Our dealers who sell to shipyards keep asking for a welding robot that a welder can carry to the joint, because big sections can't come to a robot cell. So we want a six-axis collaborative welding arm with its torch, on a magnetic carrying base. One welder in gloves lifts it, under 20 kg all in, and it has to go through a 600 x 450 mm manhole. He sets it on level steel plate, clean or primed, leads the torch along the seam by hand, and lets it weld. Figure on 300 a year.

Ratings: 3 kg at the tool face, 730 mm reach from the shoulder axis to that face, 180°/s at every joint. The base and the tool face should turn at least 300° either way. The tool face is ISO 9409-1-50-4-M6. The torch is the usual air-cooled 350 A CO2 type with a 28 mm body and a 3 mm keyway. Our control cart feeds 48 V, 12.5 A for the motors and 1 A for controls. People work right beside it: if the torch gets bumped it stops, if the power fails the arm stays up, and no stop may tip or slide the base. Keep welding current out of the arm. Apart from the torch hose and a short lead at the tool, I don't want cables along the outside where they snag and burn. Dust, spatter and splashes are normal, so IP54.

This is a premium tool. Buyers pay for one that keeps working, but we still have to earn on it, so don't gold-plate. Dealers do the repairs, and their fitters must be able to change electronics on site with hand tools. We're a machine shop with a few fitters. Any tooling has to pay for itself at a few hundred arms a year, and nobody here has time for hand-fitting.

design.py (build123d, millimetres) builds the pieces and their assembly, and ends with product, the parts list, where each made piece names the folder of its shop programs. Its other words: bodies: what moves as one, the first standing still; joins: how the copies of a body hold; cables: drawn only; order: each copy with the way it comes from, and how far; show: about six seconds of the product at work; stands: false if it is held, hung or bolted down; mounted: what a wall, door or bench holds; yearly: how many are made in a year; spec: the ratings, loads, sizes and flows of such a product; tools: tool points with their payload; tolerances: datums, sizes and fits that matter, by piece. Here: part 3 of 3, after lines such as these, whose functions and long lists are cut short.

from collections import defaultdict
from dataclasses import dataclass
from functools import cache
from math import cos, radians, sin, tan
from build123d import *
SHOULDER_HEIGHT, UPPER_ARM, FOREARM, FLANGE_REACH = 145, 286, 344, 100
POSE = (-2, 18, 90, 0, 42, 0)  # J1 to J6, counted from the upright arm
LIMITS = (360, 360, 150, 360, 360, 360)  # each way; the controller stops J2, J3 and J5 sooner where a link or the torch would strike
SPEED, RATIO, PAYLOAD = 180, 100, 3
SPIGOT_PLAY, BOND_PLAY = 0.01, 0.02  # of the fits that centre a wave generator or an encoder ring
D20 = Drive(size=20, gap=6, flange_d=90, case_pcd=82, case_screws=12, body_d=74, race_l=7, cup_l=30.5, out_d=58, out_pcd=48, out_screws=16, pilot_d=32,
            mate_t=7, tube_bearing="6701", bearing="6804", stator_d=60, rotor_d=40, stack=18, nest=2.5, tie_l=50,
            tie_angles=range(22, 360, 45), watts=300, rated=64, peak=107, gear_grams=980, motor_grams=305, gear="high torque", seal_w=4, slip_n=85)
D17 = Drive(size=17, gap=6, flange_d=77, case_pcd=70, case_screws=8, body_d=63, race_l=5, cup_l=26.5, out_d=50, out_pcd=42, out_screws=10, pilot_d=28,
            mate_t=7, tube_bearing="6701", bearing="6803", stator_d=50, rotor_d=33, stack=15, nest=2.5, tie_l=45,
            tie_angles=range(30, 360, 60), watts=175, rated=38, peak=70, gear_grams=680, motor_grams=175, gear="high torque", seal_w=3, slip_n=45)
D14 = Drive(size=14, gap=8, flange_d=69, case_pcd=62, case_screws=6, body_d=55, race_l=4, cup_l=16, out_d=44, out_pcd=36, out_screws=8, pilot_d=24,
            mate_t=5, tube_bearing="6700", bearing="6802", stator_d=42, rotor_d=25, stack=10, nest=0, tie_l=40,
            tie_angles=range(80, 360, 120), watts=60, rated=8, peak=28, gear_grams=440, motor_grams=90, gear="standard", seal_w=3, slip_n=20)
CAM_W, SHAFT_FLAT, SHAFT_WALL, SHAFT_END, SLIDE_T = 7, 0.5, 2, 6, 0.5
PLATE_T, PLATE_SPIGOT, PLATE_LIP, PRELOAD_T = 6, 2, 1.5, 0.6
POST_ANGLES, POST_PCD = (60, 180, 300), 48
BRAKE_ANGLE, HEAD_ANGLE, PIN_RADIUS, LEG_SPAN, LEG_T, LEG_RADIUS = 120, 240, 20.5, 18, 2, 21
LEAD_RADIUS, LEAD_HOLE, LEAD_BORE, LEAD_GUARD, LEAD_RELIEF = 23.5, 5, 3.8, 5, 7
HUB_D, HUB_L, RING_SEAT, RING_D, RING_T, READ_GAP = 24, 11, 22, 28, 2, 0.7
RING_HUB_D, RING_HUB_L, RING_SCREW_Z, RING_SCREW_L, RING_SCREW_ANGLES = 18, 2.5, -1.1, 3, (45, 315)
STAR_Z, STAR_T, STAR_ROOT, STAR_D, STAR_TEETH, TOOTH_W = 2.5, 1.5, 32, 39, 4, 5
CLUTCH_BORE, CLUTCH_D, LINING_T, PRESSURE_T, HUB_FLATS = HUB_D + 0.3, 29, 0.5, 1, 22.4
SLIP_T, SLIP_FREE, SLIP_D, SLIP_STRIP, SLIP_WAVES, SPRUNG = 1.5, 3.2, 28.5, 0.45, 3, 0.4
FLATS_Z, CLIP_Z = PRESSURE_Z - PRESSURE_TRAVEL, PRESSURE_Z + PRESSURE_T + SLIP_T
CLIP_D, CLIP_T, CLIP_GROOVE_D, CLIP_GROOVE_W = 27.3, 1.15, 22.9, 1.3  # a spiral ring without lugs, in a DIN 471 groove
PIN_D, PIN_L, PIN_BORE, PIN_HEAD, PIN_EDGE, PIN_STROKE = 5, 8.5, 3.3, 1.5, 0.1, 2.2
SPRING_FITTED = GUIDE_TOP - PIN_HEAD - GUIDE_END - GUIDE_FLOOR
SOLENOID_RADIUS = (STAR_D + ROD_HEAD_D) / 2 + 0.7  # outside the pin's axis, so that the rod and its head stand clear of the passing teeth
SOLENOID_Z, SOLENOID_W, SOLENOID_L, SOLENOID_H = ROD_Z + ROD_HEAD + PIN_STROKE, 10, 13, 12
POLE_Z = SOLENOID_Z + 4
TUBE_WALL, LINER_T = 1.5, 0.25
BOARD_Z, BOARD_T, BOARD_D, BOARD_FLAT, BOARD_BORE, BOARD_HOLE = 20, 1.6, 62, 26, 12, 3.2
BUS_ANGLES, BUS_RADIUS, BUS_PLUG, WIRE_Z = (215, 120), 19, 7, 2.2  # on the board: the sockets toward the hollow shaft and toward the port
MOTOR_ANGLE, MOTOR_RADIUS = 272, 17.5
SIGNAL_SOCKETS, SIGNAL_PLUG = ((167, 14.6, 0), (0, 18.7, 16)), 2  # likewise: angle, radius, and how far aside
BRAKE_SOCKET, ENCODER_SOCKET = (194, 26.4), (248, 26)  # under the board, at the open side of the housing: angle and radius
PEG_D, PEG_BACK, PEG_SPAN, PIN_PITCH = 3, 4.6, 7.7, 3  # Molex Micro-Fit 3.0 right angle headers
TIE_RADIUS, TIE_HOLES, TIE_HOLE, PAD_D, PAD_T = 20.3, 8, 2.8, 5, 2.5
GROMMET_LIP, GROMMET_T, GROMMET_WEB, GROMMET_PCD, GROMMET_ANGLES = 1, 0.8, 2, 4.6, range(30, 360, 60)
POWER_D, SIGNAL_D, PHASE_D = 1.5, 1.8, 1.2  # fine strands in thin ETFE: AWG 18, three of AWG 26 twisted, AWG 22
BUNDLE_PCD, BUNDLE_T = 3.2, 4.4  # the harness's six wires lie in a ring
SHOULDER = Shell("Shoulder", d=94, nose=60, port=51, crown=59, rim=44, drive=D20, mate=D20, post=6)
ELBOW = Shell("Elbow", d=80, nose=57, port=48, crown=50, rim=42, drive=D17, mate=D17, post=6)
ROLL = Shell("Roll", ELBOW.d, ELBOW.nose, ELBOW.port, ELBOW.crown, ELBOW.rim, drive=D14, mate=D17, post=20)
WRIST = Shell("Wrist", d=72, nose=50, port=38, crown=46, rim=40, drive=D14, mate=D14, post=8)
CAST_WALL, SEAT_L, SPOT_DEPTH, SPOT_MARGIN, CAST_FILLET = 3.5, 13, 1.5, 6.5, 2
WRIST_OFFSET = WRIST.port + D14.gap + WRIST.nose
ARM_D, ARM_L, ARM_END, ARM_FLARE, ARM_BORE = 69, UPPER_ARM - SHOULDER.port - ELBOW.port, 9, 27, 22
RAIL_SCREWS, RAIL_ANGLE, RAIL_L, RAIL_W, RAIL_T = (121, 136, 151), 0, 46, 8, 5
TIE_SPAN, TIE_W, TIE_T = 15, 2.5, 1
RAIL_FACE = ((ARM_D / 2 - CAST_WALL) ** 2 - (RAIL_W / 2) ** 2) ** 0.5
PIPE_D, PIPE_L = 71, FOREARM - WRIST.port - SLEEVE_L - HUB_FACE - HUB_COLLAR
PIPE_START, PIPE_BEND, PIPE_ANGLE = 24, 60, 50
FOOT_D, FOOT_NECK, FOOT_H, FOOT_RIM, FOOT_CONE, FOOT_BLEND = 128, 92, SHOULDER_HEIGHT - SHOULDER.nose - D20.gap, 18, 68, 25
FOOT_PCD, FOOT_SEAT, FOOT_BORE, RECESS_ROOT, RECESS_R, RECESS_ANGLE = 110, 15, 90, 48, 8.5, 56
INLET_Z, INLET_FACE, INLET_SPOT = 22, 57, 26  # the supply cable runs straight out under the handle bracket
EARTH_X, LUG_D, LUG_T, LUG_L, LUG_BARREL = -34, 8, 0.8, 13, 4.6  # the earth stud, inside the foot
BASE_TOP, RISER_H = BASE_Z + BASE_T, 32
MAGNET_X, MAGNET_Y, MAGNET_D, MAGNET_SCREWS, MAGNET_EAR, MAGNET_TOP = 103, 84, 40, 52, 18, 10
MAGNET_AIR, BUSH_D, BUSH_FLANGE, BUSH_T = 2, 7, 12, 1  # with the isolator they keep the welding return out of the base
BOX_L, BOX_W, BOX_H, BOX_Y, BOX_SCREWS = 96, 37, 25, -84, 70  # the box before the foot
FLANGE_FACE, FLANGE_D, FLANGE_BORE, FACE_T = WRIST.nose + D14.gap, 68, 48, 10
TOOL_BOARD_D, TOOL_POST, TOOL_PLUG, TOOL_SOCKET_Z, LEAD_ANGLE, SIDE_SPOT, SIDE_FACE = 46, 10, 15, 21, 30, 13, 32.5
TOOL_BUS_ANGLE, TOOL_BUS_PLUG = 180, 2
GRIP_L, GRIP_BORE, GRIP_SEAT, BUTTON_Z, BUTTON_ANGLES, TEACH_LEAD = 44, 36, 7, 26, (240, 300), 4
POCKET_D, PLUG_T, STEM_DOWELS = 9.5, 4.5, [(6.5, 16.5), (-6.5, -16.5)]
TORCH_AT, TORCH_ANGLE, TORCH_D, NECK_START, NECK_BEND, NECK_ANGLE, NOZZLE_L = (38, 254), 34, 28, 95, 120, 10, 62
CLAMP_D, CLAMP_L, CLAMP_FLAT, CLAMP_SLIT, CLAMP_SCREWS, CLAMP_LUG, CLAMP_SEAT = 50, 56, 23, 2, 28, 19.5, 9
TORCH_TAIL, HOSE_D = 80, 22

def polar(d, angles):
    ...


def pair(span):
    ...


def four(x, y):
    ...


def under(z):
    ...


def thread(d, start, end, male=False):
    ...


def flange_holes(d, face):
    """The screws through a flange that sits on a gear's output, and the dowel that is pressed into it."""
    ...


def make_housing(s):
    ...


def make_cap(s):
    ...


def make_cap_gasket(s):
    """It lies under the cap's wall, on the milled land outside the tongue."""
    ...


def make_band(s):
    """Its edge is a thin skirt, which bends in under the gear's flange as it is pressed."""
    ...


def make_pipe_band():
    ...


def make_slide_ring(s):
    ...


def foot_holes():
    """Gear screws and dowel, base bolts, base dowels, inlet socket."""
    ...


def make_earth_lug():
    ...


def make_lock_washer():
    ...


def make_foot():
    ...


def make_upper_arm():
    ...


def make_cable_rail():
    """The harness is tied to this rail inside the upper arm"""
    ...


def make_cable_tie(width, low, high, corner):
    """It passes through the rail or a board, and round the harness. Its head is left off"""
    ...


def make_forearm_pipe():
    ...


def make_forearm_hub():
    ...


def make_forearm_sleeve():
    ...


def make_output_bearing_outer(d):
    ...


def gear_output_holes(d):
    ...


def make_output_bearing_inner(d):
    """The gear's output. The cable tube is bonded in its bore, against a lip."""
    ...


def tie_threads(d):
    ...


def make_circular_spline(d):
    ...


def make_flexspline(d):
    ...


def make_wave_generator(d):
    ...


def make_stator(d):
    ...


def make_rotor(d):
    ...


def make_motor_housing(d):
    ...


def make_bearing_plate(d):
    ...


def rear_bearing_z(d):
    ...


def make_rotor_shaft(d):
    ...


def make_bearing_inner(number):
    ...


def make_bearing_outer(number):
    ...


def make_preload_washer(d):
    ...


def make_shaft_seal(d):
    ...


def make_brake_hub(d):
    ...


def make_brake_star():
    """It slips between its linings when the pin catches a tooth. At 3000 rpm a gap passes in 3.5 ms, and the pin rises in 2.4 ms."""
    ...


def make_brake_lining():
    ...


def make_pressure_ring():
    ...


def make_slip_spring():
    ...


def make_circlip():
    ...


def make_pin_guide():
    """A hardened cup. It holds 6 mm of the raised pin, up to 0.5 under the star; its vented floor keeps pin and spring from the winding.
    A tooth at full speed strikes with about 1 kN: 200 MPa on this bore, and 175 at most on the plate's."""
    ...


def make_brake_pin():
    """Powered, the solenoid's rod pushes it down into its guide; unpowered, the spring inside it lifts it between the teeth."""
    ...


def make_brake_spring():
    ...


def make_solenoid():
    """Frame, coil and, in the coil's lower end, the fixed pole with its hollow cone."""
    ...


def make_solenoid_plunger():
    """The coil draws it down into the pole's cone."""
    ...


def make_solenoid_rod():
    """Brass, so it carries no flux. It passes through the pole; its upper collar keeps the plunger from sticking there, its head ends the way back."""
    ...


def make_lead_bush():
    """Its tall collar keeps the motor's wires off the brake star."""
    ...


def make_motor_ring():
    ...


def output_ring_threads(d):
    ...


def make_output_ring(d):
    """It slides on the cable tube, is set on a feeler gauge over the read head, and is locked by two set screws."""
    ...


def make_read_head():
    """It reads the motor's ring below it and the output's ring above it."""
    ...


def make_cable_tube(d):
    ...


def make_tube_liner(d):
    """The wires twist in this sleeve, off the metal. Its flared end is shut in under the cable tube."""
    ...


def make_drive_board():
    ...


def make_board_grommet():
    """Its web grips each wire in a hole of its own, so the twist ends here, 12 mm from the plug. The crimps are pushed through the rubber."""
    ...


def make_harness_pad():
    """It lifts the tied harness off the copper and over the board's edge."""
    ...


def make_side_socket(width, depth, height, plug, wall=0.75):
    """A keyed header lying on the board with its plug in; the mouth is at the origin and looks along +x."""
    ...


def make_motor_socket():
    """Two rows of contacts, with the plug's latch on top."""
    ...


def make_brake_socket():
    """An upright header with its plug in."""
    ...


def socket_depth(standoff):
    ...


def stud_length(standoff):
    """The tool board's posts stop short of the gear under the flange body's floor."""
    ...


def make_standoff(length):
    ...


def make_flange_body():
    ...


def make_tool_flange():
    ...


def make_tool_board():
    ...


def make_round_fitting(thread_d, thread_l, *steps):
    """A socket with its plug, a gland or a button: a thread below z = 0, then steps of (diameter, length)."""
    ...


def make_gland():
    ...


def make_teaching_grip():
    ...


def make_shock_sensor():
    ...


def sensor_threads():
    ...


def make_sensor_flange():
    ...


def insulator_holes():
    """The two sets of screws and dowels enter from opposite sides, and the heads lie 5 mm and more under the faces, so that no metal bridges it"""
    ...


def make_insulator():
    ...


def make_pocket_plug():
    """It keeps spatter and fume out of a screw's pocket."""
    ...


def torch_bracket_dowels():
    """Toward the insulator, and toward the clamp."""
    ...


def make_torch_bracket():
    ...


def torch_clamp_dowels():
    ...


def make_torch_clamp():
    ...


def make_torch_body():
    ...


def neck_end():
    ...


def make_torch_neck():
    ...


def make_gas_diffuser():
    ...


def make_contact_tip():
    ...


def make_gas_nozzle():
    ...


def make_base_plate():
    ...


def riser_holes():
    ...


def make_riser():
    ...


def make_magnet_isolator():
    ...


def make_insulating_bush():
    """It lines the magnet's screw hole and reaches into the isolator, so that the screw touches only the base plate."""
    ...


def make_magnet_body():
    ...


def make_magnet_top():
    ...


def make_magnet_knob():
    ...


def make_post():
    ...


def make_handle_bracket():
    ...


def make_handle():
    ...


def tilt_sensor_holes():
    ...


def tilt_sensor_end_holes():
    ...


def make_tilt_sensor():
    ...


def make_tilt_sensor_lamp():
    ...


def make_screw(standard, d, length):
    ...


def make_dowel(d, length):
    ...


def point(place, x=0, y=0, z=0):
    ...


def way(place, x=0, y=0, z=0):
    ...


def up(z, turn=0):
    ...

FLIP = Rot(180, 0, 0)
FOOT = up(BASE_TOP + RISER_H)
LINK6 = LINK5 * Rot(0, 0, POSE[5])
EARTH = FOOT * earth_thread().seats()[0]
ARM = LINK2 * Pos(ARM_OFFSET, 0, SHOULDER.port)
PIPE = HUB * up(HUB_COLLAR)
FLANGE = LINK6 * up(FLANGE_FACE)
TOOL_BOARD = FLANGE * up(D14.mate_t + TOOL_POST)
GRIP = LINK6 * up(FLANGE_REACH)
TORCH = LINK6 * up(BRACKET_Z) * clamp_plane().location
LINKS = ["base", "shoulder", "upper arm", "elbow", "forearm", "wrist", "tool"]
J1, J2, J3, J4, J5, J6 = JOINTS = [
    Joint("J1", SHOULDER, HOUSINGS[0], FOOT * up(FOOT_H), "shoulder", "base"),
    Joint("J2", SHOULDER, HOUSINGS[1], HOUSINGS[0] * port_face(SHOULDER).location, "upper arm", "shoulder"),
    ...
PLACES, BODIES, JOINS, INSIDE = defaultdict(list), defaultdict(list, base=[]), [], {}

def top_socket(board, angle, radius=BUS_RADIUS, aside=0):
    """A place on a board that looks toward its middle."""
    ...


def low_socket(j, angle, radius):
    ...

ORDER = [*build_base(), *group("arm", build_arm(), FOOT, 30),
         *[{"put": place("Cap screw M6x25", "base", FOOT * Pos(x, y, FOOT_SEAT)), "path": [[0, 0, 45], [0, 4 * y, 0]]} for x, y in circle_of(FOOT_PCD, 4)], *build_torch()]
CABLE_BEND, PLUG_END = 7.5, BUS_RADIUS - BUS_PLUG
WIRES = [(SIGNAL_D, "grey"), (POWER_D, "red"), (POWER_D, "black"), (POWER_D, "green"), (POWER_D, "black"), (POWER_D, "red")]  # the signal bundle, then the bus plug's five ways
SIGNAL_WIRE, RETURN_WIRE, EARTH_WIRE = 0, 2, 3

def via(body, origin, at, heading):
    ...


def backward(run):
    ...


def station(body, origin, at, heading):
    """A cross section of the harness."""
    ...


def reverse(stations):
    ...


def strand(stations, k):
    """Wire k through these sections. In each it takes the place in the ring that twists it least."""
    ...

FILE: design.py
def crimp(j, socket, k):
    """Where wire k leaves its plug, along x. Socket 0 serves the hollow shaft, 1 the port."""
    if k == SIGNAL_WIRE:
        return top_socket(j.board, *SIGNAL_SOCKETS[socket]) * Pos(SIGNAL_PLUG, 0, WIRE_Z)
    return top_socket(j.board, BUS_ANGLES[socket], PLUG_END) * Pos(0, PIN_PITCH * (EARTH_WIRE - k), WIRE_Z)


def board_run(link, board, angle, plug, k):
    """From its plug in a free arch down through its hole in the grommet."""
    hole, r = board * up(GROMMET_WEB - GROMMET_T, angle + 180 + GROMMET_ANGLES[k]) * Pos(GROMMET_PCD / 2, 0, 0), 3 * WIRES[k][0]
    x, y, _ = point(hole.inverse() * plug, x=r / 2)
    back = Vector(x, y).normalized()
    return [via(link, plug, (0, 0, 0), (1, 0, 0)), via(link, hole, back * r + Vector(0, 0, r), -back), *[via(link, hole, (0, 0, z), (0, 0, -1)) for z in (0, -GROMMET_WEB)]]


def shaft_run(j, k, onward=()):
    """From the board down the hollow shaft, and on. The wires lie loose in the liner and wind round each other as the joint turns."""
    grommet = (j.case_link, j.board * up(0, BUS_ANGLES[0] + 180 + GROMMET_ANGLES[0]) * FLIP)
    below = strand([grommet, station(j.out_link, j.mate, (0, 0, 0), (0, 0, -1)), *onward], -k)[1:]
    return board_run(j.case_link, j.board, BUS_ANGLES[0], crimp(j, 0, k), k) + below


def port_way(j):
    """Over the board, through its tie, down past its flat, out round the motor and into the port."""
    near, x = [(d.can_d + BUNDLE_T) / 2 + 0.1 for d in (D14, j.drive)]
    plate = j.drive.rear - j.shell.nose
    z, down = plate + BOARD_Z + BOARD_T + PAD_T + BUNDLE_T / 2, (0, 0, -1)
    corners = [((TIE_RADIUS - TIE_W, 0, z), (1, 0, 0)), ((near - CABLE_BEND, 0, z), (1, 0, 0)), ((near, 0, z - CABLE_BEND), down), *[((x, 0, plate), down)] * (x > near),
               ((x, 0, CABLE_BEND), down), ((x + CABLE_BEND, 0, 0), (1, 0, 0))]
    return [station(j.case_link, j.housing, *corner) for corner in corners]


def port_end(j, k):
    """From the port's plugs toward the tie: the bus wires pass over the arches, the signal bundle makes a half turn."""
    r = SIGNAL_SOCKETS[1][2] / 2
    midway = ((r, r, 2), (0, 1, 0)) if k == SIGNAL_WIRE else ((6 + 1.5 * k, 0.8 * k, 4.5), (1, 1.2, 0))
    return [via(j.case_link, crimp(j, 1, k), *corner) for corner in (((0, 0, 0), (1, 0, 0)), midway)]


def lug_end(x):
    return via("base", EARTH, (x, LUG_L, LUG_BARREL / 2 + 0.2), (0, -1, 0))


def harness(k):
    """The six sections of wire k, from the foot to J6."""
    c, s = cos(radians(PIPE_ANGLE)), sin(radians(PIPE_ANGLE))
    x, z = PIPE_BEND * (1 - c), PIPE_BEND * s
    end = PIPE_START + 2 * z + (WRIST_OFFSET - 2 * x) * c / s
    foot = [shaft_run(J1, k, [station("base", FOOT, (0, 0, FOOT_H - 12), (0, 0, -1)), station("base", FOOT, (12 - INLET_FACE, 0, INLET_Z), (-1, 0, 0))])]
    if k == EARTH_WIRE:  # it goes by way of the stud
        *down, inlet = foot[0]
        foot = [[*down, via("base", EARTH, (20, 24, 16), (-1, 0, -0.5)), lug_end(POWER_D / 2)],
                [*backward([inlet]), via("base", EARTH, (6, 24, 18), (-0.3, 0, -1)), lug_end(-POWER_D / 2)]]
    tied = [(RAIL_FACE - RAIL_T - BUNDLE_T / 2, 0, RAIL_SCREWS[1] + z) for z, _ in pair(TIE_SPAN + TIE_W)]
    arm = [station("upper arm", ARM, at, (0, 0, 1)) for at in ((0, 0, ARM_END), *tied, (0, 0, ARM_L - 2))]
    pipe = [station("forearm", PIPE, *corner) for corner in (((0, 0, PIPE_START), (0, 0, 1)), ((x, 0, PIPE_START + z), (s, 0, c)),
                                                             ((WRIST_OFFSET - x, 0, end - z), (s, 0, c)), ((WRIST_OFFSET, 0, PIPE_L), (0, 0, 1)))]
    onward = [shaft_run(j, k, between + reverse(port_way(to))) + backward(port_end(to, k)) for j, between, to in ((J2, [], J1), (J3, [], J4), (J4, pipe, J5), (J5, [], J6))]
    return [*foot, port_end(J2, k) + strand(port_way(J2) + arm + reverse(port_way(J3)), k) + backward(port_end(J3, k)), *onward]


def tool_run(k, y):
    """From J6 to the tool board's plug, y aside of its middle."""
    plug = top_socket(TOOL_BOARD, TOOL_BUS_ANGLE, PLUG_END) * Pos(0, y, WIRE_Z)
    return shaft_run(J6, k)[:-1] + backward(board_run("tool", TOOL_BOARD, TOOL_BUS_ANGLE, plug, -k))


def phase_run(j, k, row):
    """One of the two leads of phase k (-1, 0 or 1): through the bush, up past the board's flat, and in a loop over the board to its plug."""
    (x, y), = polar(LEAD_BORE - PHASE_D - 0.1, [-60 * k if row else 180 + 60 * k])
    bend, pitch, mouth = 3 * PHASE_D, PHASE_D + 0.1, -PLATE_T - PLATE_SPIGOT
    bush, step, lane = j.rear * Pos(x, y, 0), min(bend, max(0, LEAD_RADIUS + x + 2.5 - j.drive.stator_d / 2)), -8 - pitch * k
    rise, r = max(2, (step * (2 * bend - step)) ** 0.5), bend + pitch * row
    edge, plug, turn = BOARD_FLAT + 1 - bend, top_socket(j.board, MOTOR_ANGLE, MOTOR_RADIUS - BUS_PLUG) * Pos(0, -PIN_PITCH * k, WIRE_Z + PIN_PITCH * row), bend + pitch * (1 - k)
    corners = [(bush, (LEAD_RADIUS - step, 0, mouth - rise), (rise if step else 0, 0, bend - step)), (bush, (LEAD_RADIUS, 0, mouth), (0, 0, 1)),
               (bush, (LEAD_RADIUS, 0, LEAD_GUARD), (0, 0, 1)), (j.board, (edge + r, lane, 1), (0, 0, 1)), (j.board, (edge, lane, 1 + r), (-1, 0, 0)),
               (plug, (turn, -turn, 0), (0, 1, 0)), (plug, (0, 0, 0), (-1, 0, 0))]
    return [via(j.case_link, *corner) for corner in corners]


def joint_leads(j):
    """Three motor phases with two leads each, the brake's cable and the encoders' flat cable."""
    link, head, reach = j.case_link, j.rear * up(0, HEAD_ANGLE), ENCODER_SOCKET[1] + 2
    round_posts = [via(link, j.rear * up(0, angle), (30, 0, 9), (0, -1, 0)) for angle in (POST_ANGLES[1] - 2, BRAKE_ANGLE + 10)]
    return [*[cable(PHASE_D, "blue plastic", phase_run(j, k, row)) for k in (-1, 0, 1) for row in (0, 1)],
            cable(1.2, "yellow plastic", [via(link, low_socket(j, *BRAKE_SOCKET), (0, 0, 6.3), (0, 0, 1)), *round_posts,
                                          via(link, j.rear * up(0, BRAKE_ANGLE), (SOLENOID_RADIUS + SOLENOID_W / 2 - 0.1, 0, 9), (-1, 0, 0))]),
            cable(0.7, "white plastic", [via(link, low_socket(j, *ENCODER_SOCKET), (2, 0, 1.5), (1, 0, 0)),
                                         via(link, j.rear * up(0, (HEAD_ANGLE + ENCODER_SOCKET[0]) / 2), (reach + 2.8, 0, 16.6), (0, -1, -1)),
                                         via(link, head, (reach, 0, 14.8), (-1, 0, 0)), via(link, head, (24.5, 0, 14.8), (-1, 0, 0))])]


def arm_cables():
    """The motors' rail ends at J6; the signal bundle, a return and the earth go on to the tool board.
    These last two are AWG 24 in a thicker wall of the same outside size: it fits the crimps of both the JST PH plug and the Micro-Fit."""
    runs = [(k, run) for k in range(len(WIRES)) for run in harness(k)] + [(k, tool_run(k, y)) for k, y in ((SIGNAL_WIRE, 2), (EARTH_WIRE, -2), (RETURN_WIRE, -4))]
    return [*[cable(WIRES[k][0], f"{WIRES[k][1]} plastic", run) for k, run in runs], *[lead for j in JOINTS for lead in joint_leads(j)]]


def cable(d, finish, through):
    return {"d": d, "finish": finish, "through": through}


def teach_loop(y=0, z=0):
    """From the tool connector round to the grip's gland, shifted so far across the gland's bore."""
    gland = GRIP * up(BUTTON_Z, LEAD_ANGLE) * Pos(0, y, z)
    grip = gland * up(-BUTTON_Z, -LEAD_ANGLE)
    corners = [((SIDE_FACE + 22, 0, FLANGE_FACE + TOOL_SOCKET_Z - FLANGE_REACH), (1, 0, 0)), ((98, -8, -10), (1, -0.2, 0.6)), ((115, -10, 16), (0, 0.2, 1)),
               ((84, 11, 30), (-1, 0.7, -0.1))]
    return [*[via("tool", grip, *corner) for corner in corners], *[via("tool", gland, (r, 0, 0), (-1, 0, 0)) for r in (SIDE_FACE + 12, 15)]]


def tool_leads():
    """Tool board to its connector, then the teach lead: a sheath, and a pair of cores to each button and to the shock sensor."""
    inner = SIDE_FACE - 8
    leads = [cable(1.2, "white plastic", [via("tool", TOOL_BOARD, (TOOL_PLUG + 2, 0, BOARD_T + 1.5), (1, 0, 0)), via("tool", FLANGE, (inner, 0, TOOL_SOCKET_Z), (1, 0, 0))]),
             cable(TEACH_LEAD, "black rubber", teach_loop()[:-1])]
    for z, colour in ((0.4, "black"), (-0.4, "dark grey")):
        buttons = [[via("tool", GRIP * up(BUTTON_Z, angle), (r, 0, 4 * z), (1, 0, 0)) for r in (15, inner)] for angle in BUTTON_ANGLES]
        sensor = [via("tool", GRIP * up(0, LEAD_ANGLE), (2 + 4 * z, 0, GRIP_L - 3), (0, 0, 1))]
        leads += [cable(0.8, f"{colour} plastic", teach_loop(y, z) + end) for y, end in zip((0, -0.8, 0.8), (*buttons, sensor))]
    return leads

def outside_cables():
    floor = Location()
    hose = [((-70, 150, 162), (-0.4, -1, -0.4)), ((-108, -31, 100), (0, -1, -0.28)), ((-98, -199, 40), (0.25, -1, -0.35)), ((-45, -330, HOSE_D / 2), (0.5, -1, 0))]
    supply = [((-INLET_FACE - 58, 0, BASE_TOP + RISER_H + INLET_Z), (-1, 0, 0)), ((-205, -20, 46), (-1, -0.6, -0.42)), ((-350, -170, 7), (-0.7, -1, 0))]
    tilt = [((-BOX_L / 2 - 8, BOX_Y, BASE_TOP + BOX_H / 2), (-1, 0, 0)), ((-68, -66, 28), (-0.1, 1, -0.1)), ((-110, -8, 20), (-1, 0.2, 0)), ((-230, -48, 2), (-1, -0.8, 0)),
            ((-341, -176, 2), (-0.7, -1, 0))]
    return [cable(HOSE_D, "black rubber", [via("tool", TORCH, (0, 0, -TORCH_TAIL), (0, 0, -1)), via("tool", LINK6, (4, 140, 108), (0, 0.72, -0.7)),
                                           *[via("base", floor, *corner) for corner in hose]]),
            cable(14, "black rubber", [via("base", floor, *corner) for corner in supply]), cable(4, "black rubber", [via("base", floor, *corner) for corner in tilt])]


# ---------------------------------------------------------------- the list of pieces
BAR, CASTING, STEEL = "aluminium 6061-T6", "aluminium A356", "steel C45"
LIGHT, DARK, BLACK = "#a9aca8 paint", "#45484f paint", "#1c1d20 paint"
# All screws and standoffs in the drive modules get thread locker too; only those of the plastic caps go in dry.
SCREW_STANDARDS = {"Cap screw": "ISO4762", "Thread lock screw": "ISO4762", "Button screw": "ISO7380", "Countersunk screw": "ISO10642", "Set screw": "ISO4026", "Dowel": "ISO2338"}


def made(material, finish, *names, **more):
    return {name: {"folder": name.lower().replace(" ", "_"), "material": material, "finish": finish, **more} for name in names}


def bought(what, material, finish, grams, **more):
    return {"bought": what, "material": material, "finish": finish, "grams": round(grams, 1), **more}


def drive_pieces(d):
    n, gear = d.size, f"strain wave reducer size {d.size}, {RATIO}:1, {d.gear}, hollow cup type with crossed roller output bearing"
    motor = f"frameless brushless motor {d.stator_d} x {d.stack}, 48 V {d.watts} W"
    return {**made(BAR, "aluminium", f"Motor housing {n}", f"Bearing plate {n}", f"Cable tube {n}"), **made(STEEL, "steel", f"Rotor shaft {n}", f"Brake hub {n}"),
            f"Output bearing outer {n}": bought(gear, "steel", "steel", 0.22 * d.gear_grams),
            f"Output bearing inner {n}": bought(gear, "steel", "steel", 0.27 * d.gear_grams, threads=gear_output_holes(d)[0].threads()),
            f"Circular spline {n}": bought(gear, "steel", "blackened steel", 0.39 * d.gear_grams, threads=tie_threads(d).threads()),
            f"Flexspline {n}": bought(gear, "steel", "steel", 0.04 * d.gear_grams), f"Wave generator {n}": bought(gear, "steel", "steel", 0.08 * d.gear_grams),
            f"Stator {n}": bought(motor, "steel", "copper", 0.73 * d.motor_grams), f"Rotor {n}": bought(motor, "steel", "blackened steel", 0.27 * d.motor_grams),
            f"Bearing {d.bearing} inner": {"bought": f"BEARING {d.bearing}"}, f"Bearing {d.bearing} outer": {"bought": f"BEARING {d.bearing}"},
            **{f"Bearing {d.tube_bearing} {ring}": bought(f"ball bearing {d.tube_bearing}-2RS, contact seals", "steel", "steel", share * (d.tube_d - 8))
               for ring, share in (("inner", 0.3), ("outer", 0.5))},
            f"Tube liner {n}": bought(f"PTFE sleeve {d.tube_d - 2 * TUBE_WALL:g} x {LINER_T}, one end flared", "PTFE", "white plastic", 1.3),
            f"Preload washer {n}": bought(f"wave spring washer for bearing {d.bearing}", "spring steel", "steel", 0.5, flexible=True),
            f"Slip spring {n}": bought(f"wave spring washer {HUB_D} x {SLIP_D}, {SLIP_FREE} free, {d.slip_n} N at {SLIP_T}", "spring steel", "steel", 0.5, flexible=True),
            f"Shaft seal {n}": bought(f"radial lip seal {d.shaft_d} x {d.shaft_d + 6} x {d.seal_w}", "rubber NBR", "black rubber", 1),
            f"Output encoder ring {n}": bought(f"absolute magnetic encoder ring 19 bit on a set screw hub, {d.tube_d} x {RING_D}", "steel", "blackened steel", 11,
                                               threads=[t for holes in output_ring_threads(d) for t in holes.threads()])}


def pieces():
    torch, magnet, sensor = "CO2 robot welding torch 350 A, air cooled", "switchable magnet 40 mm, 680 N", "torch collision sensor"
    solenoid, tilt = f"open frame push solenoid for brake release, 6 V 0.5 W, 48 V pulsed, stroke {PIN_STROKE}", "two-axis tilt sensor in an aluminium case, 24 V, CAN"
    listed = {**made(CASTING, LIGHT, "Shoulder housing", "Elbow housing", "Roll housing", "Wrist housing"), **made(CASTING, DARK, "Upper arm", "Forearm pipe"),
              **made("PC-ABS V0", "#45484f plastic", "Shoulder cap", "Elbow cap", "Wrist cap"),
              **made("foam", "dark grey rubber", "Shoulder cap gasket", "Elbow cap gasket", "Wrist cap gasket"),
              **made("rubber NBR", "black rubber", "Shoulder band", "Elbow band", "Roll band", "Wrist band", "Pipe band", "Board grommet"),
              **made("acetal (POM)", "black plastic", "Slide ring 20", "Slide ring 17", "Slide ring 14", "Roll slide ring", "Magnet isolator"),
              **made(BAR, "aluminium", "Foot", "Flange body", "Tool flange", "Post", "Handle bracket", "Handle", "Cable rail"),
              **made(BAR, DARK, "Forearm hub", "Forearm sleeve"), **made(BAR, "#1c1d20 anodised", "Base plate", "Riser", "Teaching grip", "Torch bracket", "Torch clamp"),
              **made("phenolic laminate", "black plastic", "Insulator"), **made(STEEL, "blackened steel", "Brake star", "Brake pin", "Brake pin guide"),
              **made("spring steel", "steel", "Brake spring"), **made("stainless steel 430", "steel", "Pressure ring"), **made("FR4", "green plastic", "Drive board", "Tool board"),
              **drive_pieces(D20), **drive_pieces(D17), **drive_pieces(D14),
              **dict.fromkeys(("Cable tie", "Board tie"), bought(f"cable tie {TIE_W} x 100", "PA6", "black plastic", 0.2, flexible=True)),
              "Lead bush": bought(f"insulating cable grommet {LEAD_HOLE} x {PLATE_T + PLATE_SPIGOT + LEAD_GUARD}", "silicone", "white plastic", 0.2),
              "Harness pad": bought(f"self-adhesive rubber bumper {PAD_D} x {PAD_T}", "rubber EPDM", "black rubber", 0.1),
              "Earth lug": bought("tinned ring terminal DIN 46234 4-2.5", "copper", "zinc steel", 0.8),
              "Lock washer": bought("serrated lock washer DIN 6798 A 4.3", "spring steel", "zinc steel", 0.2),
              "Pocket plug": bought(f"silicone blanking plug {POCKET_D}", "silicone", "black rubber", 0.4),
              "Insulating bush": bought(f"insulating shoulder bush M5, {BUSH_D} x {BUSH_FLANGE}", "PPS-GF40", "black plastic", 0.5),
              "Brake lining": bought(f"dry friction washer {CLUTCH_BORE} x {CLUTCH_D} x {LINING_T}, friction 0.4", "bakelite", "brown plastic", 0.2),
              "Circlip": bought("spiral retaining ring Smalley DNS-24", "spring steel", "blackened steel", 1.5, flexible=True),
              "Brake solenoid": bought(solenoid, "steel", "zinc steel", 6), "Solenoid plunger": bought(solenoid, "steel", "steel", 0.7),
              "Solenoid push rod": bought(solenoid, "brass", "brass", 0.1),
              "Motor encoder ring": bought(f"incremental magnetic encoder ring {RING_SEAT} x {RING_D}", "steel", "blackened steel", 4),
              # The count stays with the joint when its board is changed. If the angle has moved while it was off, the controller asks for the turn to be checked.
              "Encoder read head": bought("dual magnetic encoder read head 3.3 V, SPI and AB, with a non-volatile turn counter", "FR4", "green plastic", 3),
              "Bus socket": bought("Molex Micro-Fit 3.0 header 43650-0500 and plug, 5 way right angle, 8.5 A a contact", "PA6", "black plastic", 2.5),
              "Motor socket": bought("Molex Micro-Fit 3.0 header 43045-0600 and plug, 6 way right angle, 8.5 A a contact", "PA6", "black plastic", 2.8),
              "Signal socket": bought("JST GH header and plug, 3 way right angle", "PA6", "white plastic", 0.3),
              "Brake socket": bought("JST SH header and plug, 2 way upright", "PA6", "white plastic", 0.1),
              "Encoder socket": bought("JST SH header and plug, 8 way", "PA6", "white plastic", 0.3),
              "Tool bus socket": bought("JST PH header and plug, 5 way right angle", "PA6", "white plastic", 0.7),
              "Tool signal socket": bought("JST SH header and plug, 6 way", "PA6", "white plastic", 0.2),
              "Arm connector": bought("M16 circular socket with plug, 48 V 16 A, control rail, CAN, leading earth pin, screened", "brass", "black plastic", 70,
                                      threads=[thread(16, (0, 0, 0), (0, 0, -12), True)]),
              **{name: bought(what, "brass", finish, 8, threads=[thread(8, (0, 0, 0), (0, 0, -8), True)]) for name, what, finish in (
                  ("Tool connector", "M8 circular socket with plug, 6 way", "black plastic"), ("Grip gland", "cable gland M8", "chrome"),
                  ("Teach button", "sealed push button M8, 24 V", "chrome"))},
              "Shock sensor": bought(sensor, "aluminium", "#1f5f96 paint", 240),
              "Shock sensor flange": bought(sensor, "aluminium", "aluminium", 65, threads=sensor_threads().threads()),
              "Torch body": bought(torch, "brass", "black plastic", 330), "Torch neck": bought(torch, "brass", "blackened steel", 80),
              "Gas diffuser": bought(torch, "brass", "brass", 40), "Contact tip": bought(torch, "copper", "copper", 10), "Gas nozzle": bought(torch, "copper", "copper", 70),
              "Magnet body": bought(magnet, "steel", "zinc steel", 140), "Magnet top": bought(magnet, "zinc", "#d9b81c paint", 110),
              "Magnet knob": bought(magnet, "PA6", "black plastic", 20),
              "Tilt sensor": bought(tilt, "aluminium", BLACK, 130, threads=[t for holes in (tilt_sensor_holes(), *tilt_sensor_end_holes()) for t in holes.threads()]),
              "Tilt sensor lamp": bought(tilt, "PC", "#b0281e plastic", 0.1)}
    for name in PLACES:
        kind, _, size = name.rpartition(" ")
        if kind in SCREW_STANDARDS:
            listed[name] = {"bought": f"{SCREW_STANDARDS[kind]} {size}"}
        elif kind == "Standoff":
            length = int(size[3:])
            ends = [thread(3, (0, 0, 0), (0, 0, -stud_length(length)), True), thread(3, (0, 0, length), (0, 0, length - socket_depth(length)))]
            listed[name] = bought(f"hexagon standoff {size}, male and female", "brass", "brass", 0.18 * length, threads=ends)
    for name in ("Countersunk screw M3x8", "Cap screw M4x8", "Cap screw M5x12", "Cap screw M6x25", "Button screw M3x4", "Button screw M3x6", "Button screw M5x20"):
        listed[name]["finish"] = "zinc steel"
    return listed


def tolerances():
    """Gear seats and pilots are bored; dowel holes are placed closely; all that centres a wave generator is cut in one holding.
    The faces that set the motor encoder's gap and the slip spring's length are held to 0.03."""
    def in_line(face, *rounds, zone=0.025, levels=()):
        datum, *others = [{"at": [0, -r, z], "size": size} for r, z, size in rounds]
        return {"datums": [face, datum["at"]], "features": [datum, *[{**seat, "position": zone} for seat in others], *stacked(*levels)]}

    def stacked(*levels):
        return [{"at": [0, -r, z], "place": 0.03} for r, z in levels]

    def dowels(seat, *groups):
        return {"datums": [seat], "features": [{"at": point(spot), "position": 0.03} for holes in groups for spot in holes.seats(-2)]}

    pilot, (dowel,) = [0, D14.pilot_d / 2, D14.mate_t / 2], flange_holes(D14, under(0))[1].seats(-2)  # the mill's zero is probed in the pilot bore
    on_gear = {"datums": [[0, D14.out_d / 2, 0], pilot], "features": [{"at": pilot, "size": "H7"}, {"at": point(dowel), "position": 0.02}]}
    sheets = {"Foot": dowels([FOOT_PCD / 2, 0, 0], foot_holes()[3]), "Riser": dowels([FOOT_PCD / 2, 0, RISER_H], riser_holes()[1]), "Flange body": on_gear, "Forearm hub": on_gear}
    sheets["Insulator"] = dowels([0, 0, 0], *insulator_holes()[2:])
    sheets["Torch bracket"] = dowels([0, 0, 0], *torch_bracket_dowels())
    sheets["Torch clamp"] = dowels([CLAMP_FLAT, 6, 0], *torch_clamp_dowels())
    for d in (D20, D17, D14):
        register, seat, r = (d.stator_d - SPIGOT_PLAY) / 2, d.bearing_d / 2, d.shaft_d / 2
        sheets[f"Motor housing {d.size}"] = in_line([-d.tie_pcd / 2, 0, 0], (register, -1, "js6"), (seat, d.floor - 2, "JS6"), (d.stator_d / 2, d.can_l - 2, "H6"),
                                                    levels=[(seat - 0.5, d.floor - d.bearing_w), (d.can_d / 2 - 0.7, d.can_l)])
        sheets[f"Bearing plate {d.size}"] = in_line([0, d.can_d / 2 - 0.7, -PLATE_T], (register, -PLATE_T - 1, "js6"), (seat, -PLATE_T, "H6"), levels=[(seat, 0)])
        sheets[f"Rotor shaft {d.size}"] = in_line([r + 0.6, 0, d.floor], (r, d.floor - 2, [0, 0.01]), (r, rear_bearing_z(d) + 2, [0, 0.01]),
                                                  (r - 0.5, -CAM_W, "h5"), zone=0.01, levels=[(r + 0.5, rear_bearing_z(d))])  # ground
        sheets[f"Brake hub {d.size}"] = {"datums": [[0, -r - 0.8, -PLATE_LIP - PRELOAD_T]],
                                         "features": stacked((CLUTCH_D / 2 - 1, STAR_Z - LINING_T), (HUB_D / 2 - 0.25, CLIP_Z + CLIP_T), (HUB_D / 2 - 0.5, HUB_L - RING_T))}
    for s in (SHOULDER, ELBOW, ROLL, WRIST):
        seat, pilot = [0, s.drive.body_d / 2, SEAT_L / 2 - s.nose], [s.port - 2, s.mate.pilot_d / 2, 0]
        sheets[f"{s.name} housing"] = {"datums": [[0, 1 - s.d / 2, -s.nose], seat], "features": [{"at": seat, "size": "H7", "ra": 0.8}, {"at": pilot, "size": "H7", "ra": 1.6}]}
    return sheets


def mechanism():
    """Axes, rotors, slipping brake stars, solenoid plungers with the pins that follow them, and magnet knobs."""
    parts = defaultdict(list)
    for j, parent, child, angle, limit in zip(JOINTS, LINKS, LINKS[1:], POSE, LIMITS):
        inside, line = INSIDE[j.name], {"at": point(j.mate), "axis": way(j.housing, z=1 if j is J1 else -1)}
        pin = inside["pin_at"]
        parts["joints"] += [{"name": j.name, "type": "hinge", "on": parent, "moves": child, **line, "range": [-limit - angle, limit - angle]},
                            {"name": j.rotor, "type": "hinge", "on": j.case_link, "moves": j.rotor, **line, "at": point(j.rear)},
                            {"name": j.star, "type": "hinge", "on": j.rotor, "moves": j.star, **line, "at": point(j.rear, z=STAR_Z), "holds_by": inside["clutch"]},
                            *[{"name": name, "type": "slide", "on": j.case_link, "moves": name, "at": at, "axis": way(pin, z=1), "range": [0, PIN_STROKE]}
                              for name, at in ((j.pin, point(pin)), (j.plunger, point(inside["coil_at"], z=POLE_Z)))]]
        parts["followers"].append({"joint": j.pin, "between": inside["pin"] + inside["rod"], "toward": 1})
        parts["couples"].append({"follows": j.rotor, "drive": j.name, "ratio": RATIO if j.case_link == child else -RATIO,
                                 "between": inside["cam"] + inside["cup"], "unit": True})
        parts["drives"].append({"joint": j.name, "by": inside["stator"] + inside["rotor"], "rated": j.drive.rated, "peak": j.drive.peak, "speed": SPEED, "brake": True})
        parts["stops"] += [{"joint": j.plunger, "at": end, "between": inside["rod"] + inside["solenoid"]} for end in (0, PIN_STROKE)]
        parts["springs"].append({"copy": inside["spring"][0], "from": [j.case_link, point(pin, z=-SPRING_FITTED)], "to": [j.pin, point(pin)]})
    for k, (x, y) in enumerate(four(MAGNET_X, MAGNET_Y), 1):
        parts["joints"].append({"name": f"magnet knob {k}", "type": "hinge", "on": "base", "moves": f"magnet knob {k}", "at": [x, y, BASE_TOP + MAGNET_TOP], "axis": [0, 0, 1],
                                "range": [0, 180], "holds_by": [f"Magnet top-{k}", f"Magnet knob-{k}"]})  # 0 is on, 180 off
    return parts


def show():
    def to(angles, seconds, **more):
        return {"move": {j.name: angle for j, angle in zip(JOINTS, angles)}, "seconds": seconds, **more}

    seam = [(27.9, 0.4, 2.7, -27.5, 5.8, 40.6), (17.1, -4.6, 9, -23, 0.4, 28.5), (5.1, -6.8, 11.6, -15.4, -3.6, 12.6), (-7.1, -5.8, 10.3, -5.5, -5.5, -5.7),
            (-18.5, -1.7, 5.4, 4.4, -4.7, -23.4)]
    return [to((50, -20, -15, -40, 40, 70), 1.2), to((37.1, 7.9, -7.3, -29.6, 12.2, 48.8), 0.8),
            *[to(angles, 0.5, steady=True) for angles in seam], to((-25, -25, -5, 20, 25, -40), 0.7), to((0,) * 6, 0.8),
            {"move": {j.plunger: PIN_STROKE for j in JOINTS}, "seconds": 0.3}]


def copies(name, piece):
    return [spot * piece for spot in PLACES[name]]


if __name__ == "__main__":
    assembly = Compound(children=[
        *copies("Base plate", make_base_plate()),  # Base plate
        *copies("Riser", make_riser()),  # Riser
        *copies("Tilt sensor", make_tilt_sensor()),  # Tilt sensor
        *copies("Tilt sensor lamp", make_tilt_sensor_lamp()),  # Tilt sensor lamp
        *copies("Magnet isolator", make_magnet_isolator()),  # Magnet isolator
        *copies("Insulating bush", make_insulating_bush()),  # Insulating bush
        *copies("Magnet body", make_magnet_body()),  # Magnet body
        *copies("Magnet top", make_magnet_top()),  # Magnet top
        *copies("Magnet knob", make_magnet_knob()),  # Magnet knob
        *copies("Post", make_post()),  # Post
        *copies("Handle bracket", make_handle_bracket()),  # Handle bracket
        *copies("Handle", make_handle()),  # Handle
        *copies("Foot", make_foot()),  # Foot
        *copies("Earth lug", make_earth_lug()),  # Earth lug
        *copies("Lock washer", make_lock_washer()),  # Lock washer
        *copies("Arm connector", make_round_fitting(16, 12, (24, 5), (20, 3), (27, 32), (20, 18))),  # Arm connector
        *copies("Shoulder housing", make_housing(SHOULDER)),  # Shoulder housing
        *copies("Shoulder band", make_band(SHOULDER)),  # Shoulder band
        *copies("Shoulder cap", make_cap(SHOULDER)),  # Shoulder cap
        *copies("Shoulder cap gasket", make_cap_gasket(SHOULDER)),  # Shoulder cap gasket
        *copies("Elbow housing", make_housing(ELBOW)),  # Elbow housing
        *copies("Elbow band", make_band(ELBOW)),  # Elbow band
        *copies("Elbow cap", make_cap(ELBOW)),  # Elbow cap
        *copies("Elbow cap gasket", make_cap_gasket(ELBOW)),  # Elbow cap gasket
        *copies("Roll housing", make_housing(ROLL)),  # Roll housing
        *copies("Roll band", make_band(ROLL)),  # Roll band
        *copies("Roll slide ring", make_slide_ring(ROLL)),  # Roll slide ring
        *copies("Wrist housing", make_housing(WRIST)),  # Wrist housing
        *copies("Wrist band", make_band(WRIST)),  # Wrist band
        *copies("Wrist cap", make_cap(WRIST)),  # Wrist cap
        *copies("Wrist cap gasket", make_cap_gasket(WRIST)),  # Wrist cap gasket
        *copies("Upper arm", make_upper_arm()),  # Upper arm
        *copies("Cable rail", make_cable_rail()),  # Cable rail
        *copies("Cable tie", make_cable_tie(RAIL_W + 2 * TIE_T, -BUNDLE_T, (RAIL_T - TIE_T) / 2, TIE_T)),  # Cable tie
        *copies("Forearm hub", make_forearm_hub()),  # Forearm hub
        *copies("Forearm pipe", make_forearm_pipe()),  # Forearm pipe
        *copies("Forearm sleeve", make_forearm_sleeve()),  # Forearm sleeve
        *copies("Pipe band", make_pipe_band()),  # Pipe band
        *copies("Output bearing outer 20", make_output_bearing_outer(D20)),  # Output bearing outer 20
        *copies("Output bearing inner 20", make_output_bearing_inner(D20)),  # Output bearing inner 20
        *copies("Circular spline 20", make_circular_spline(D20)),  # Circular spline 20
        *copies("Flexspline 20", make_flexspline(D20)),  # Flexspline 20
        *copies("Wave generator 20", make_wave_generator(D20)),  # Wave generator 20
        *copies("Slide ring 20", make_slide_ring(SHOULDER)),  # Slide ring 20
        *copies("Motor housing 20", make_motor_housing(D20)),  # Motor housing 20
        *copies("Bearing plate 20", make_bearing_plate(D20)),  # Bearing plate 20
        *copies("Stator 20", make_stator(D20)),  # Stator 20
        *copies("Rotor 20", make_rotor(D20)),  # Rotor 20
        *copies("Rotor shaft 20", make_rotor_shaft(D20)),  # Rotor shaft 20
        *copies("Shaft seal 20", make_shaft_seal(D20)),  # Shaft seal 20
        *copies("Preload washer 20", make_preload_washer(D20)),  # Preload washer 20
        *copies("Brake hub 20", make_brake_hub(D20)),  # Brake hub 20
        *copies("Cable tube 20", make_cable_tube(D20)),  # Cable tube 20
        *copies("Tube liner 20", make_tube_liner(D20)),  # Tube liner 20
        *copies("Bearing 6804 inner", make_bearing_inner("6804")),  # Bearing 6804 inner
        *copies("Bearing 6804 outer", make_bearing_outer("6804")),  # Bearing 6804 outer
        *copies("Output encoder ring 20", make_output_ring(D20)),  # Output encoder ring 20
        *copies("Output bearing outer 17", make_output_bearing_outer(D17)),  # Output bearing outer 17
        *copies("Output bearing inner 17", make_output_bearing_inner(D17)),  # Output bearing inner 17
        *copies("Circular spline 17", make_circular_spline(D17)),  # Circular spline 17
        *copies("Flexspline 17", make_flexspline(D17)),  # Flexspline 17
        *copies("Wave generator 17", make_wave_generator(D17)),  # Wave generator 17
        *copies("Slide ring 17", make_slide_ring(ELBOW)),  # Slide ring 17
        *copies("Motor housing 17", make_motor_housing(D17)),  # Motor housing 17
        *copies("Bearing plate 17", make_bearing_plate(D17)),  # Bearing plate 17
        *copies("Stator 17", make_stator(D17)),  # Stator 17
        *copies("Rotor 17", make_rotor(D17)),  # Rotor 17
        *copies("Rotor shaft 17", make_rotor_shaft(D17)),  # Rotor shaft 17
        *copies("Shaft seal 17", make_shaft_seal(D17)),  # Shaft seal 17
        *copies("Preload washer 17", make_preload_washer(D17)),  # Preload washer 17
        *copies("Brake hub 17", make_brake_hub(D17)),  # Brake hub 17
        *copies("Cable tube 17", make_cable_tube(D17)),  # Cable tube 17
        *copies("Tube liner 17", make_tube_liner(D17)),  # Tube liner 17
        *copies("Bearing 6803 inner", make_bearing_inner("6803")),  # Bearing 6803 inner
        *copies("Bearing 6803 outer", make_bearing_outer("6803")),  # Bearing 6803 outer
        *copies("Output encoder ring 17", make_output_ring(D17)),  # Output encoder ring 17
        *copies("Output bearing outer 14", make_output_bearing_outer(D14)),  # Output bearing outer 14
        *copies("Output bearing inner 14", make_output_bearing_inner(D14)),  # Output bearing inner 14
        *copies("Circular spline 14", make_circular_spline(D14)),  # Circular spline 14
        *copies("Flexspline 14", make_flexspline(D14)),  # Flexspline 14
        *copies("Wave generator 14", make_wave_generator(D14)),  # Wave generator 14
        *copies("Slide ring 14", make_slide_ring(WRIST)),  # Slide ring 14
        *copies("Motor housing 14", make_motor_housing(D14)),  # Motor housing 14
        *copies("Bearing plate 14", make_bearing_plate(D14)),  # Bearing plate 14
        *copies("Stator 14", make_stator(D14)),  # Stator 14
        *copies("Rotor 14", make_rotor(D14)),  # Rotor 14
        *copies("Rotor shaft 14", make_rotor_shaft(D14)),  # Rotor shaft 14
        *copies("Shaft seal 14", make_shaft_seal(D14)),  # Shaft seal 14
        *copies("Preload washer 14", make_preload_washer(D14)),  # Preload washer 14
        *copies("Brake hub 14", make_brake_hub(D14)),  # Brake hub 14
        *copies("Cable tube 14", make_cable_tube(D14)),  # Cable tube 14
        *copies("Tube liner 14", make_tube_liner(D14)),  # Tube liner 14
        *copies("Bearing 6802 inner", make_bearing_inner("6802")),  # Bearing 6802 inner
        *copies("Bearing 6802 outer", make_bearing_outer("6802")),  # Bearing 6802 outer
        *copies("Output encoder ring 14", make_output_ring(D14)),  # Output encoder ring 14
        *copies("Bearing 6701 inner", make_bearing_inner("6701")),  # Bearing 6701 inner
        *copies("Bearing 6701 outer", make_bearing_outer("6701")),  # Bearing 6701 outer
        *copies("Bearing 6700 inner", make_bearing_inner("6700")),  # Bearing 6700 inner
        *copies("Bearing 6700 outer", make_bearing_outer("6700")),  # Bearing 6700 outer
        *copies("Brake star", make_brake_star()),  # Brake star
        *copies("Brake lining", make_brake_lining()),  # Brake lining
        *copies("Pressure ring", make_pressure_ring()),  # Pressure ring
        *copies("Slip spring 20", make_slip_spring()),  # Slip spring 20
        *copies("Slip spring 17", make_slip_spring()),  # Slip spring 17
        *copies("Slip spring 14", make_slip_spring()),  # Slip spring 14
        *copies("Lead bush", make_lead_bush()),  # Lead bush
        *copies("Circlip", make_circlip()),  # Circlip
        *copies("Brake pin guide", make_pin_guide()),  # Brake pin guide
        *copies("Brake pin", make_brake_pin()),  # Brake pin
        *copies("Brake spring", make_brake_spring()),  # Brake spring
        *copies("Brake solenoid", make_solenoid()),  # Brake solenoid
        *copies("Solenoid plunger", make_solenoid_plunger()),  # Solenoid plunger
        *copies("Solenoid push rod", make_solenoid_rod()),  # Solenoid push rod
        *copies("Motor encoder ring", make_motor_ring()),  # Motor encoder ring
        *copies("Encoder read head", make_read_head()),  # Encoder read head
        *copies("Drive board", make_drive_board()),  # Drive board
        *copies("Board grommet", make_board_grommet()),  # Board grommet
        *copies("Harness pad", make_harness_pad()),  # Harness pad
        *copies("Board tie", make_cable_tie(TIE_HOLES - TIE_T, -BOARD_T, PAD_T + BUNDLE_T, TIE_T / 4)),  # Board tie
        *copies("Bus socket", make_side_socket(18.6, 9.9, 4.4, BUS_PLUG, 1.4)),  # Bus socket
        *copies("Motor socket", make_motor_socket()),  # Motor socket
        *copies("Signal socket", make_side_socket(7, 4.1, 4.3, SIGNAL_PLUG, 1)),  # Signal socket
        *copies("Brake socket", make_brake_socket()),  # Brake socket
        *copies("Encoder socket", make_side_socket(10, 4.3, 2.9, 2)),  # Encoder socket
        *copies("Flange body", make_flange_body()),  # Flange body
        *copies("Tool flange", make_tool_flange()),  # Tool flange
        *copies("Tool board", make_tool_board()),  # Tool board
        *copies("Tool bus socket", make_side_socket(11.9, 7.6, 4.8, TOOL_BUS_PLUG)),  # Tool bus socket
        *copies("Tool signal socket", make_side_socket(8, 4.3, 2.9, 2)),  # Tool signal socket
        *copies("Tool connector", make_round_fitting(8, 8, (11, 3), (10, 11), (7, 8))),  # Tool connector
        *copies("Teaching grip", make_teaching_grip()),  # Teaching grip
        *copies("Grip gland", make_gland()),  # Grip gland
        *copies("Teach button", make_round_fitting(8, 8, (12, 2), (8, 1.5))),  # Teach button
        *copies("Shock sensor", make_shock_sensor()),  # Shock sensor
        *copies("Shock sensor flange", make_sensor_flange()),  # Shock sensor flange
        *copies("Insulator", make_insulator()),  # Insulator
        *copies("Pocket plug", make_pocket_plug()),  # Pocket plug
        *copies("Torch bracket", make_torch_bracket()),  # Torch bracket
        *copies("Torch clamp", make_torch_clamp()),  # Torch clamp
        *copies("Torch body", make_torch_body()),  # Torch body
        *copies("Torch neck", make_torch_neck()),  # Torch neck
        *copies("Gas diffuser", make_gas_diffuser()),  # Gas diffuser
        *copies("Contact tip", make_contact_tip()),  # Contact tip
        *copies("Gas nozzle", make_gas_nozzle()),  # Gas nozzle
        *copies("Button screw M3x4", make_screw("ISO7380", 3, 4)),  # Button screw M3x4
        *copies("Button screw M3x6", make_screw("ISO7380", 3, 6)),  # Button screw M3x6
        *copies("Button screw M5x20", make_screw("ISO7380", 5, 20)),  # Button screw M5x20
        *copies("Cap screw M2x6", make_screw("ISO4762", 2, 6)),  # Cap screw M2x6
        *copies("Cap screw M2x16", make_screw("ISO4762", 2, 16)),  # Cap screw M2x16
        *copies("Thread lock screw M3x8", make_screw("ISO4762", 3, 8)),  # Thread lock screw M3x8
        *copies("Thread lock screw M3x10", make_screw("ISO4762", 3, 10)),  # Thread lock screw M3x10
        *copies("Thread lock screw M3x12", make_screw("ISO4762", 3, 12)),  # Thread lock screw M3x12
        *copies("Thread lock screw M3x16", make_screw("ISO4762", 3, 16)),  # Thread lock screw M3x16
        *copies("Cap screw M3x40", make_screw("ISO4762", 3, 40)),  # Cap screw M3x40
        *copies("Cap screw M3x45", make_screw("ISO4762", 3, 45)),  # Cap screw M3x45
        *copies("Cap screw M3x50", make_screw("ISO4762", 3, 50)),  # Cap screw M3x50
        *copies("Cap screw M4x8", make_screw("ISO4762", 4, 8)),  # Cap screw M4x8
        *copies("Cap screw M4x16", make_screw("ISO4762", 4, 16)),  # Cap screw M4x16
        *copies("Cap screw M5x12", make_screw("ISO4762", 5, 12)),  # Cap screw M5x12
        *copies("Cap screw M5x20", make_screw("ISO4762", 5, 20)),  # Cap screw M5x20
        *copies("Cap screw M5x30", make_screw("ISO4762", 5, 30)),  # Cap screw M5x30
        *copies("Cap screw M6x16", make_screw("ISO4762", 6, 16)),  # Cap screw M6x16
        *copies("Cap screw M6x25", make_screw("ISO4762", 6, 25)),  # Cap screw M6x25
        *copies("Countersunk screw M3x8", make_screw("ISO10642", 3, 8)),  # Countersunk screw M3x8
        *copies("Countersunk screw M5x20", make_screw("ISO10642", 5, 20)),  # Countersunk screw M5x20
        *copies("Countersunk screw M6x20", make_screw("ISO10642", 6, 20)),  # Countersunk screw M6x20
        *copies("Countersunk screw M6x25", make_screw("ISO10642", 6, 25)),  # Countersunk screw M6x25
        *copies("Set screw M2x3", make_screw("ISO4026", 2, RING_SCREW_L)),  # Set screw M2x3
        *copies("Dowel 2x8", make_dowel(2, 8)),  # Dowel 2x8
        *copies("Dowel 3x8", make_dowel(3, 8)),  # Dowel 3x8
        *copies("Dowel 3x16", make_dowel(3, 16)),  # Dowel 3x16
        *copies("Dowel 5x12", make_dowel(5, 12)),  # Dowel 5x12
        *copies("Dowel 6x12", make_dowel(6, 12)),  # Dowel 6x12
        *copies("Standoff M3x6", make_standoff(6)),  # Standoff M3x6
        *copies("Standoff M3x8", make_standoff(8)),  # Standoff M3x8
        *copies("Standoff M3x10", make_standoff(10)),  # Standoff M3x10
        *copies("Standoff M3x20", make_standoff(20)),  # Standoff M3x20
    ])

product = {
    "name": "Six-axis collaborative welding robot arm on a magnetic base",
    "yearly": 300,
    "pieces": pieces(),
    "bodies": dict(BODIES),
    "joins": JOINS,
    **mechanism(),
    "tools": [{"on": "Tool flange-1", "at": point(GRIP), "payload_kg": PAYLOAD}],
    # Two rails, the CAN pair and the earth come from the control box on the cart through the arm connector, and pass from board to board.
    # Motor rail (two red, two black): 48 V, limited to 12.5 A, so 6.3 A a contact. It feeds only the bridges, and these the motors by the blue
    #   wires, two a phase (J1 and J2: 5.7 A rated, 9.6 A peak, so 4.8 A a contact). The controller shares its 600 W among the axes;
    #   J2 and J3 lifting 3 kg at full speed take 500 W.
    # Control rail (in the grey bundle, with the CAN pair): 48 V, fused at 1 A. It alone feeds the brake solenoids (yellow leads; 72 ohms, 50 ms at
    #   full voltage, one after another, then 12.5%: 0.5 W) and each board's 12 V (gate drivers) and 3.3 V (controller; encoders by the white flat cable).
    # Earth (green): from the connector's leading pin to the stud in the foot, and on to every board, whose plated hole and brass post bond its link.
    #   The supply cable's screen ends on the connector's shell. Over 2 A in the earth, a stray current relay cuts the welding source and stops the arm.
    # The stop button on the pendant, the tilt sensor and the shock sensor make a stop of category 1 (IEC 60204-1): the arc goes out, the motors
    #   brake along the path, and the pins rise into standing stars. After 0.5 s the safety relay opens both rails through two contactors, whatever
    #   the drives do. A buffer in the control box holds the control rail as long if the mains fail; the braking shunt is on the arm's side.
    # The magnets hold 228 N m of tipping on clean plate and about 170 on primed. On them the controller keeps the torch under 1 m/s, and in
    #   every move and stop the base under 75 N m of tipping and 35 about J1. Only a broken cable or a dead board drops the pins at speed;
    #   J2 then slips at 90 N m, which puts about 125 on the base.
    # The tool board makes 12 V 0.5 A for the tool connector; the thin black lead takes it to the teach buttons and the shock
    #   sensor, and their contacts back to three inputs. The tilt sensor has its own lead to the control box (24 V, 50 mA).
    # The thick hose brings wire, gas and welding current from the feeder; the insulator keeps that current out of the arm.
    "cables": [*arm_cables(), *tool_leads(), *outside_cables()],
    "tolerances": tolerances(),
    "order": ORDER,
    "show": show(),
    # It stands unaided only when folded for carrying. At work its four magnets hold it to the steel, like bolts
    "stands": False,
    "mounted": [f"Magnet body-{k}" for k in (1, 2, 3, 4)],
    # 11 kg for the bare arm; 4.8 kg for the base and 1.5 kg for grip, holder and torch are estimates.
    "spec": {"grams": 17300, "volts": 48, "watts": 250, "ip": 54, "celsius": [0, 50], "mates": [["Tool flange-1", "PCD 50"]],
             # The shielding gas; its valve is in the wire feeder.
             "flows": [{"of": "CO2", "bar": 0.5, "in": point(TORCH, z=2 - TORCH_TAIL), "out": point(TORCH * neck_end(), x=5, z=NOZZLE_L - 2), "bore": 1.5}]},
}
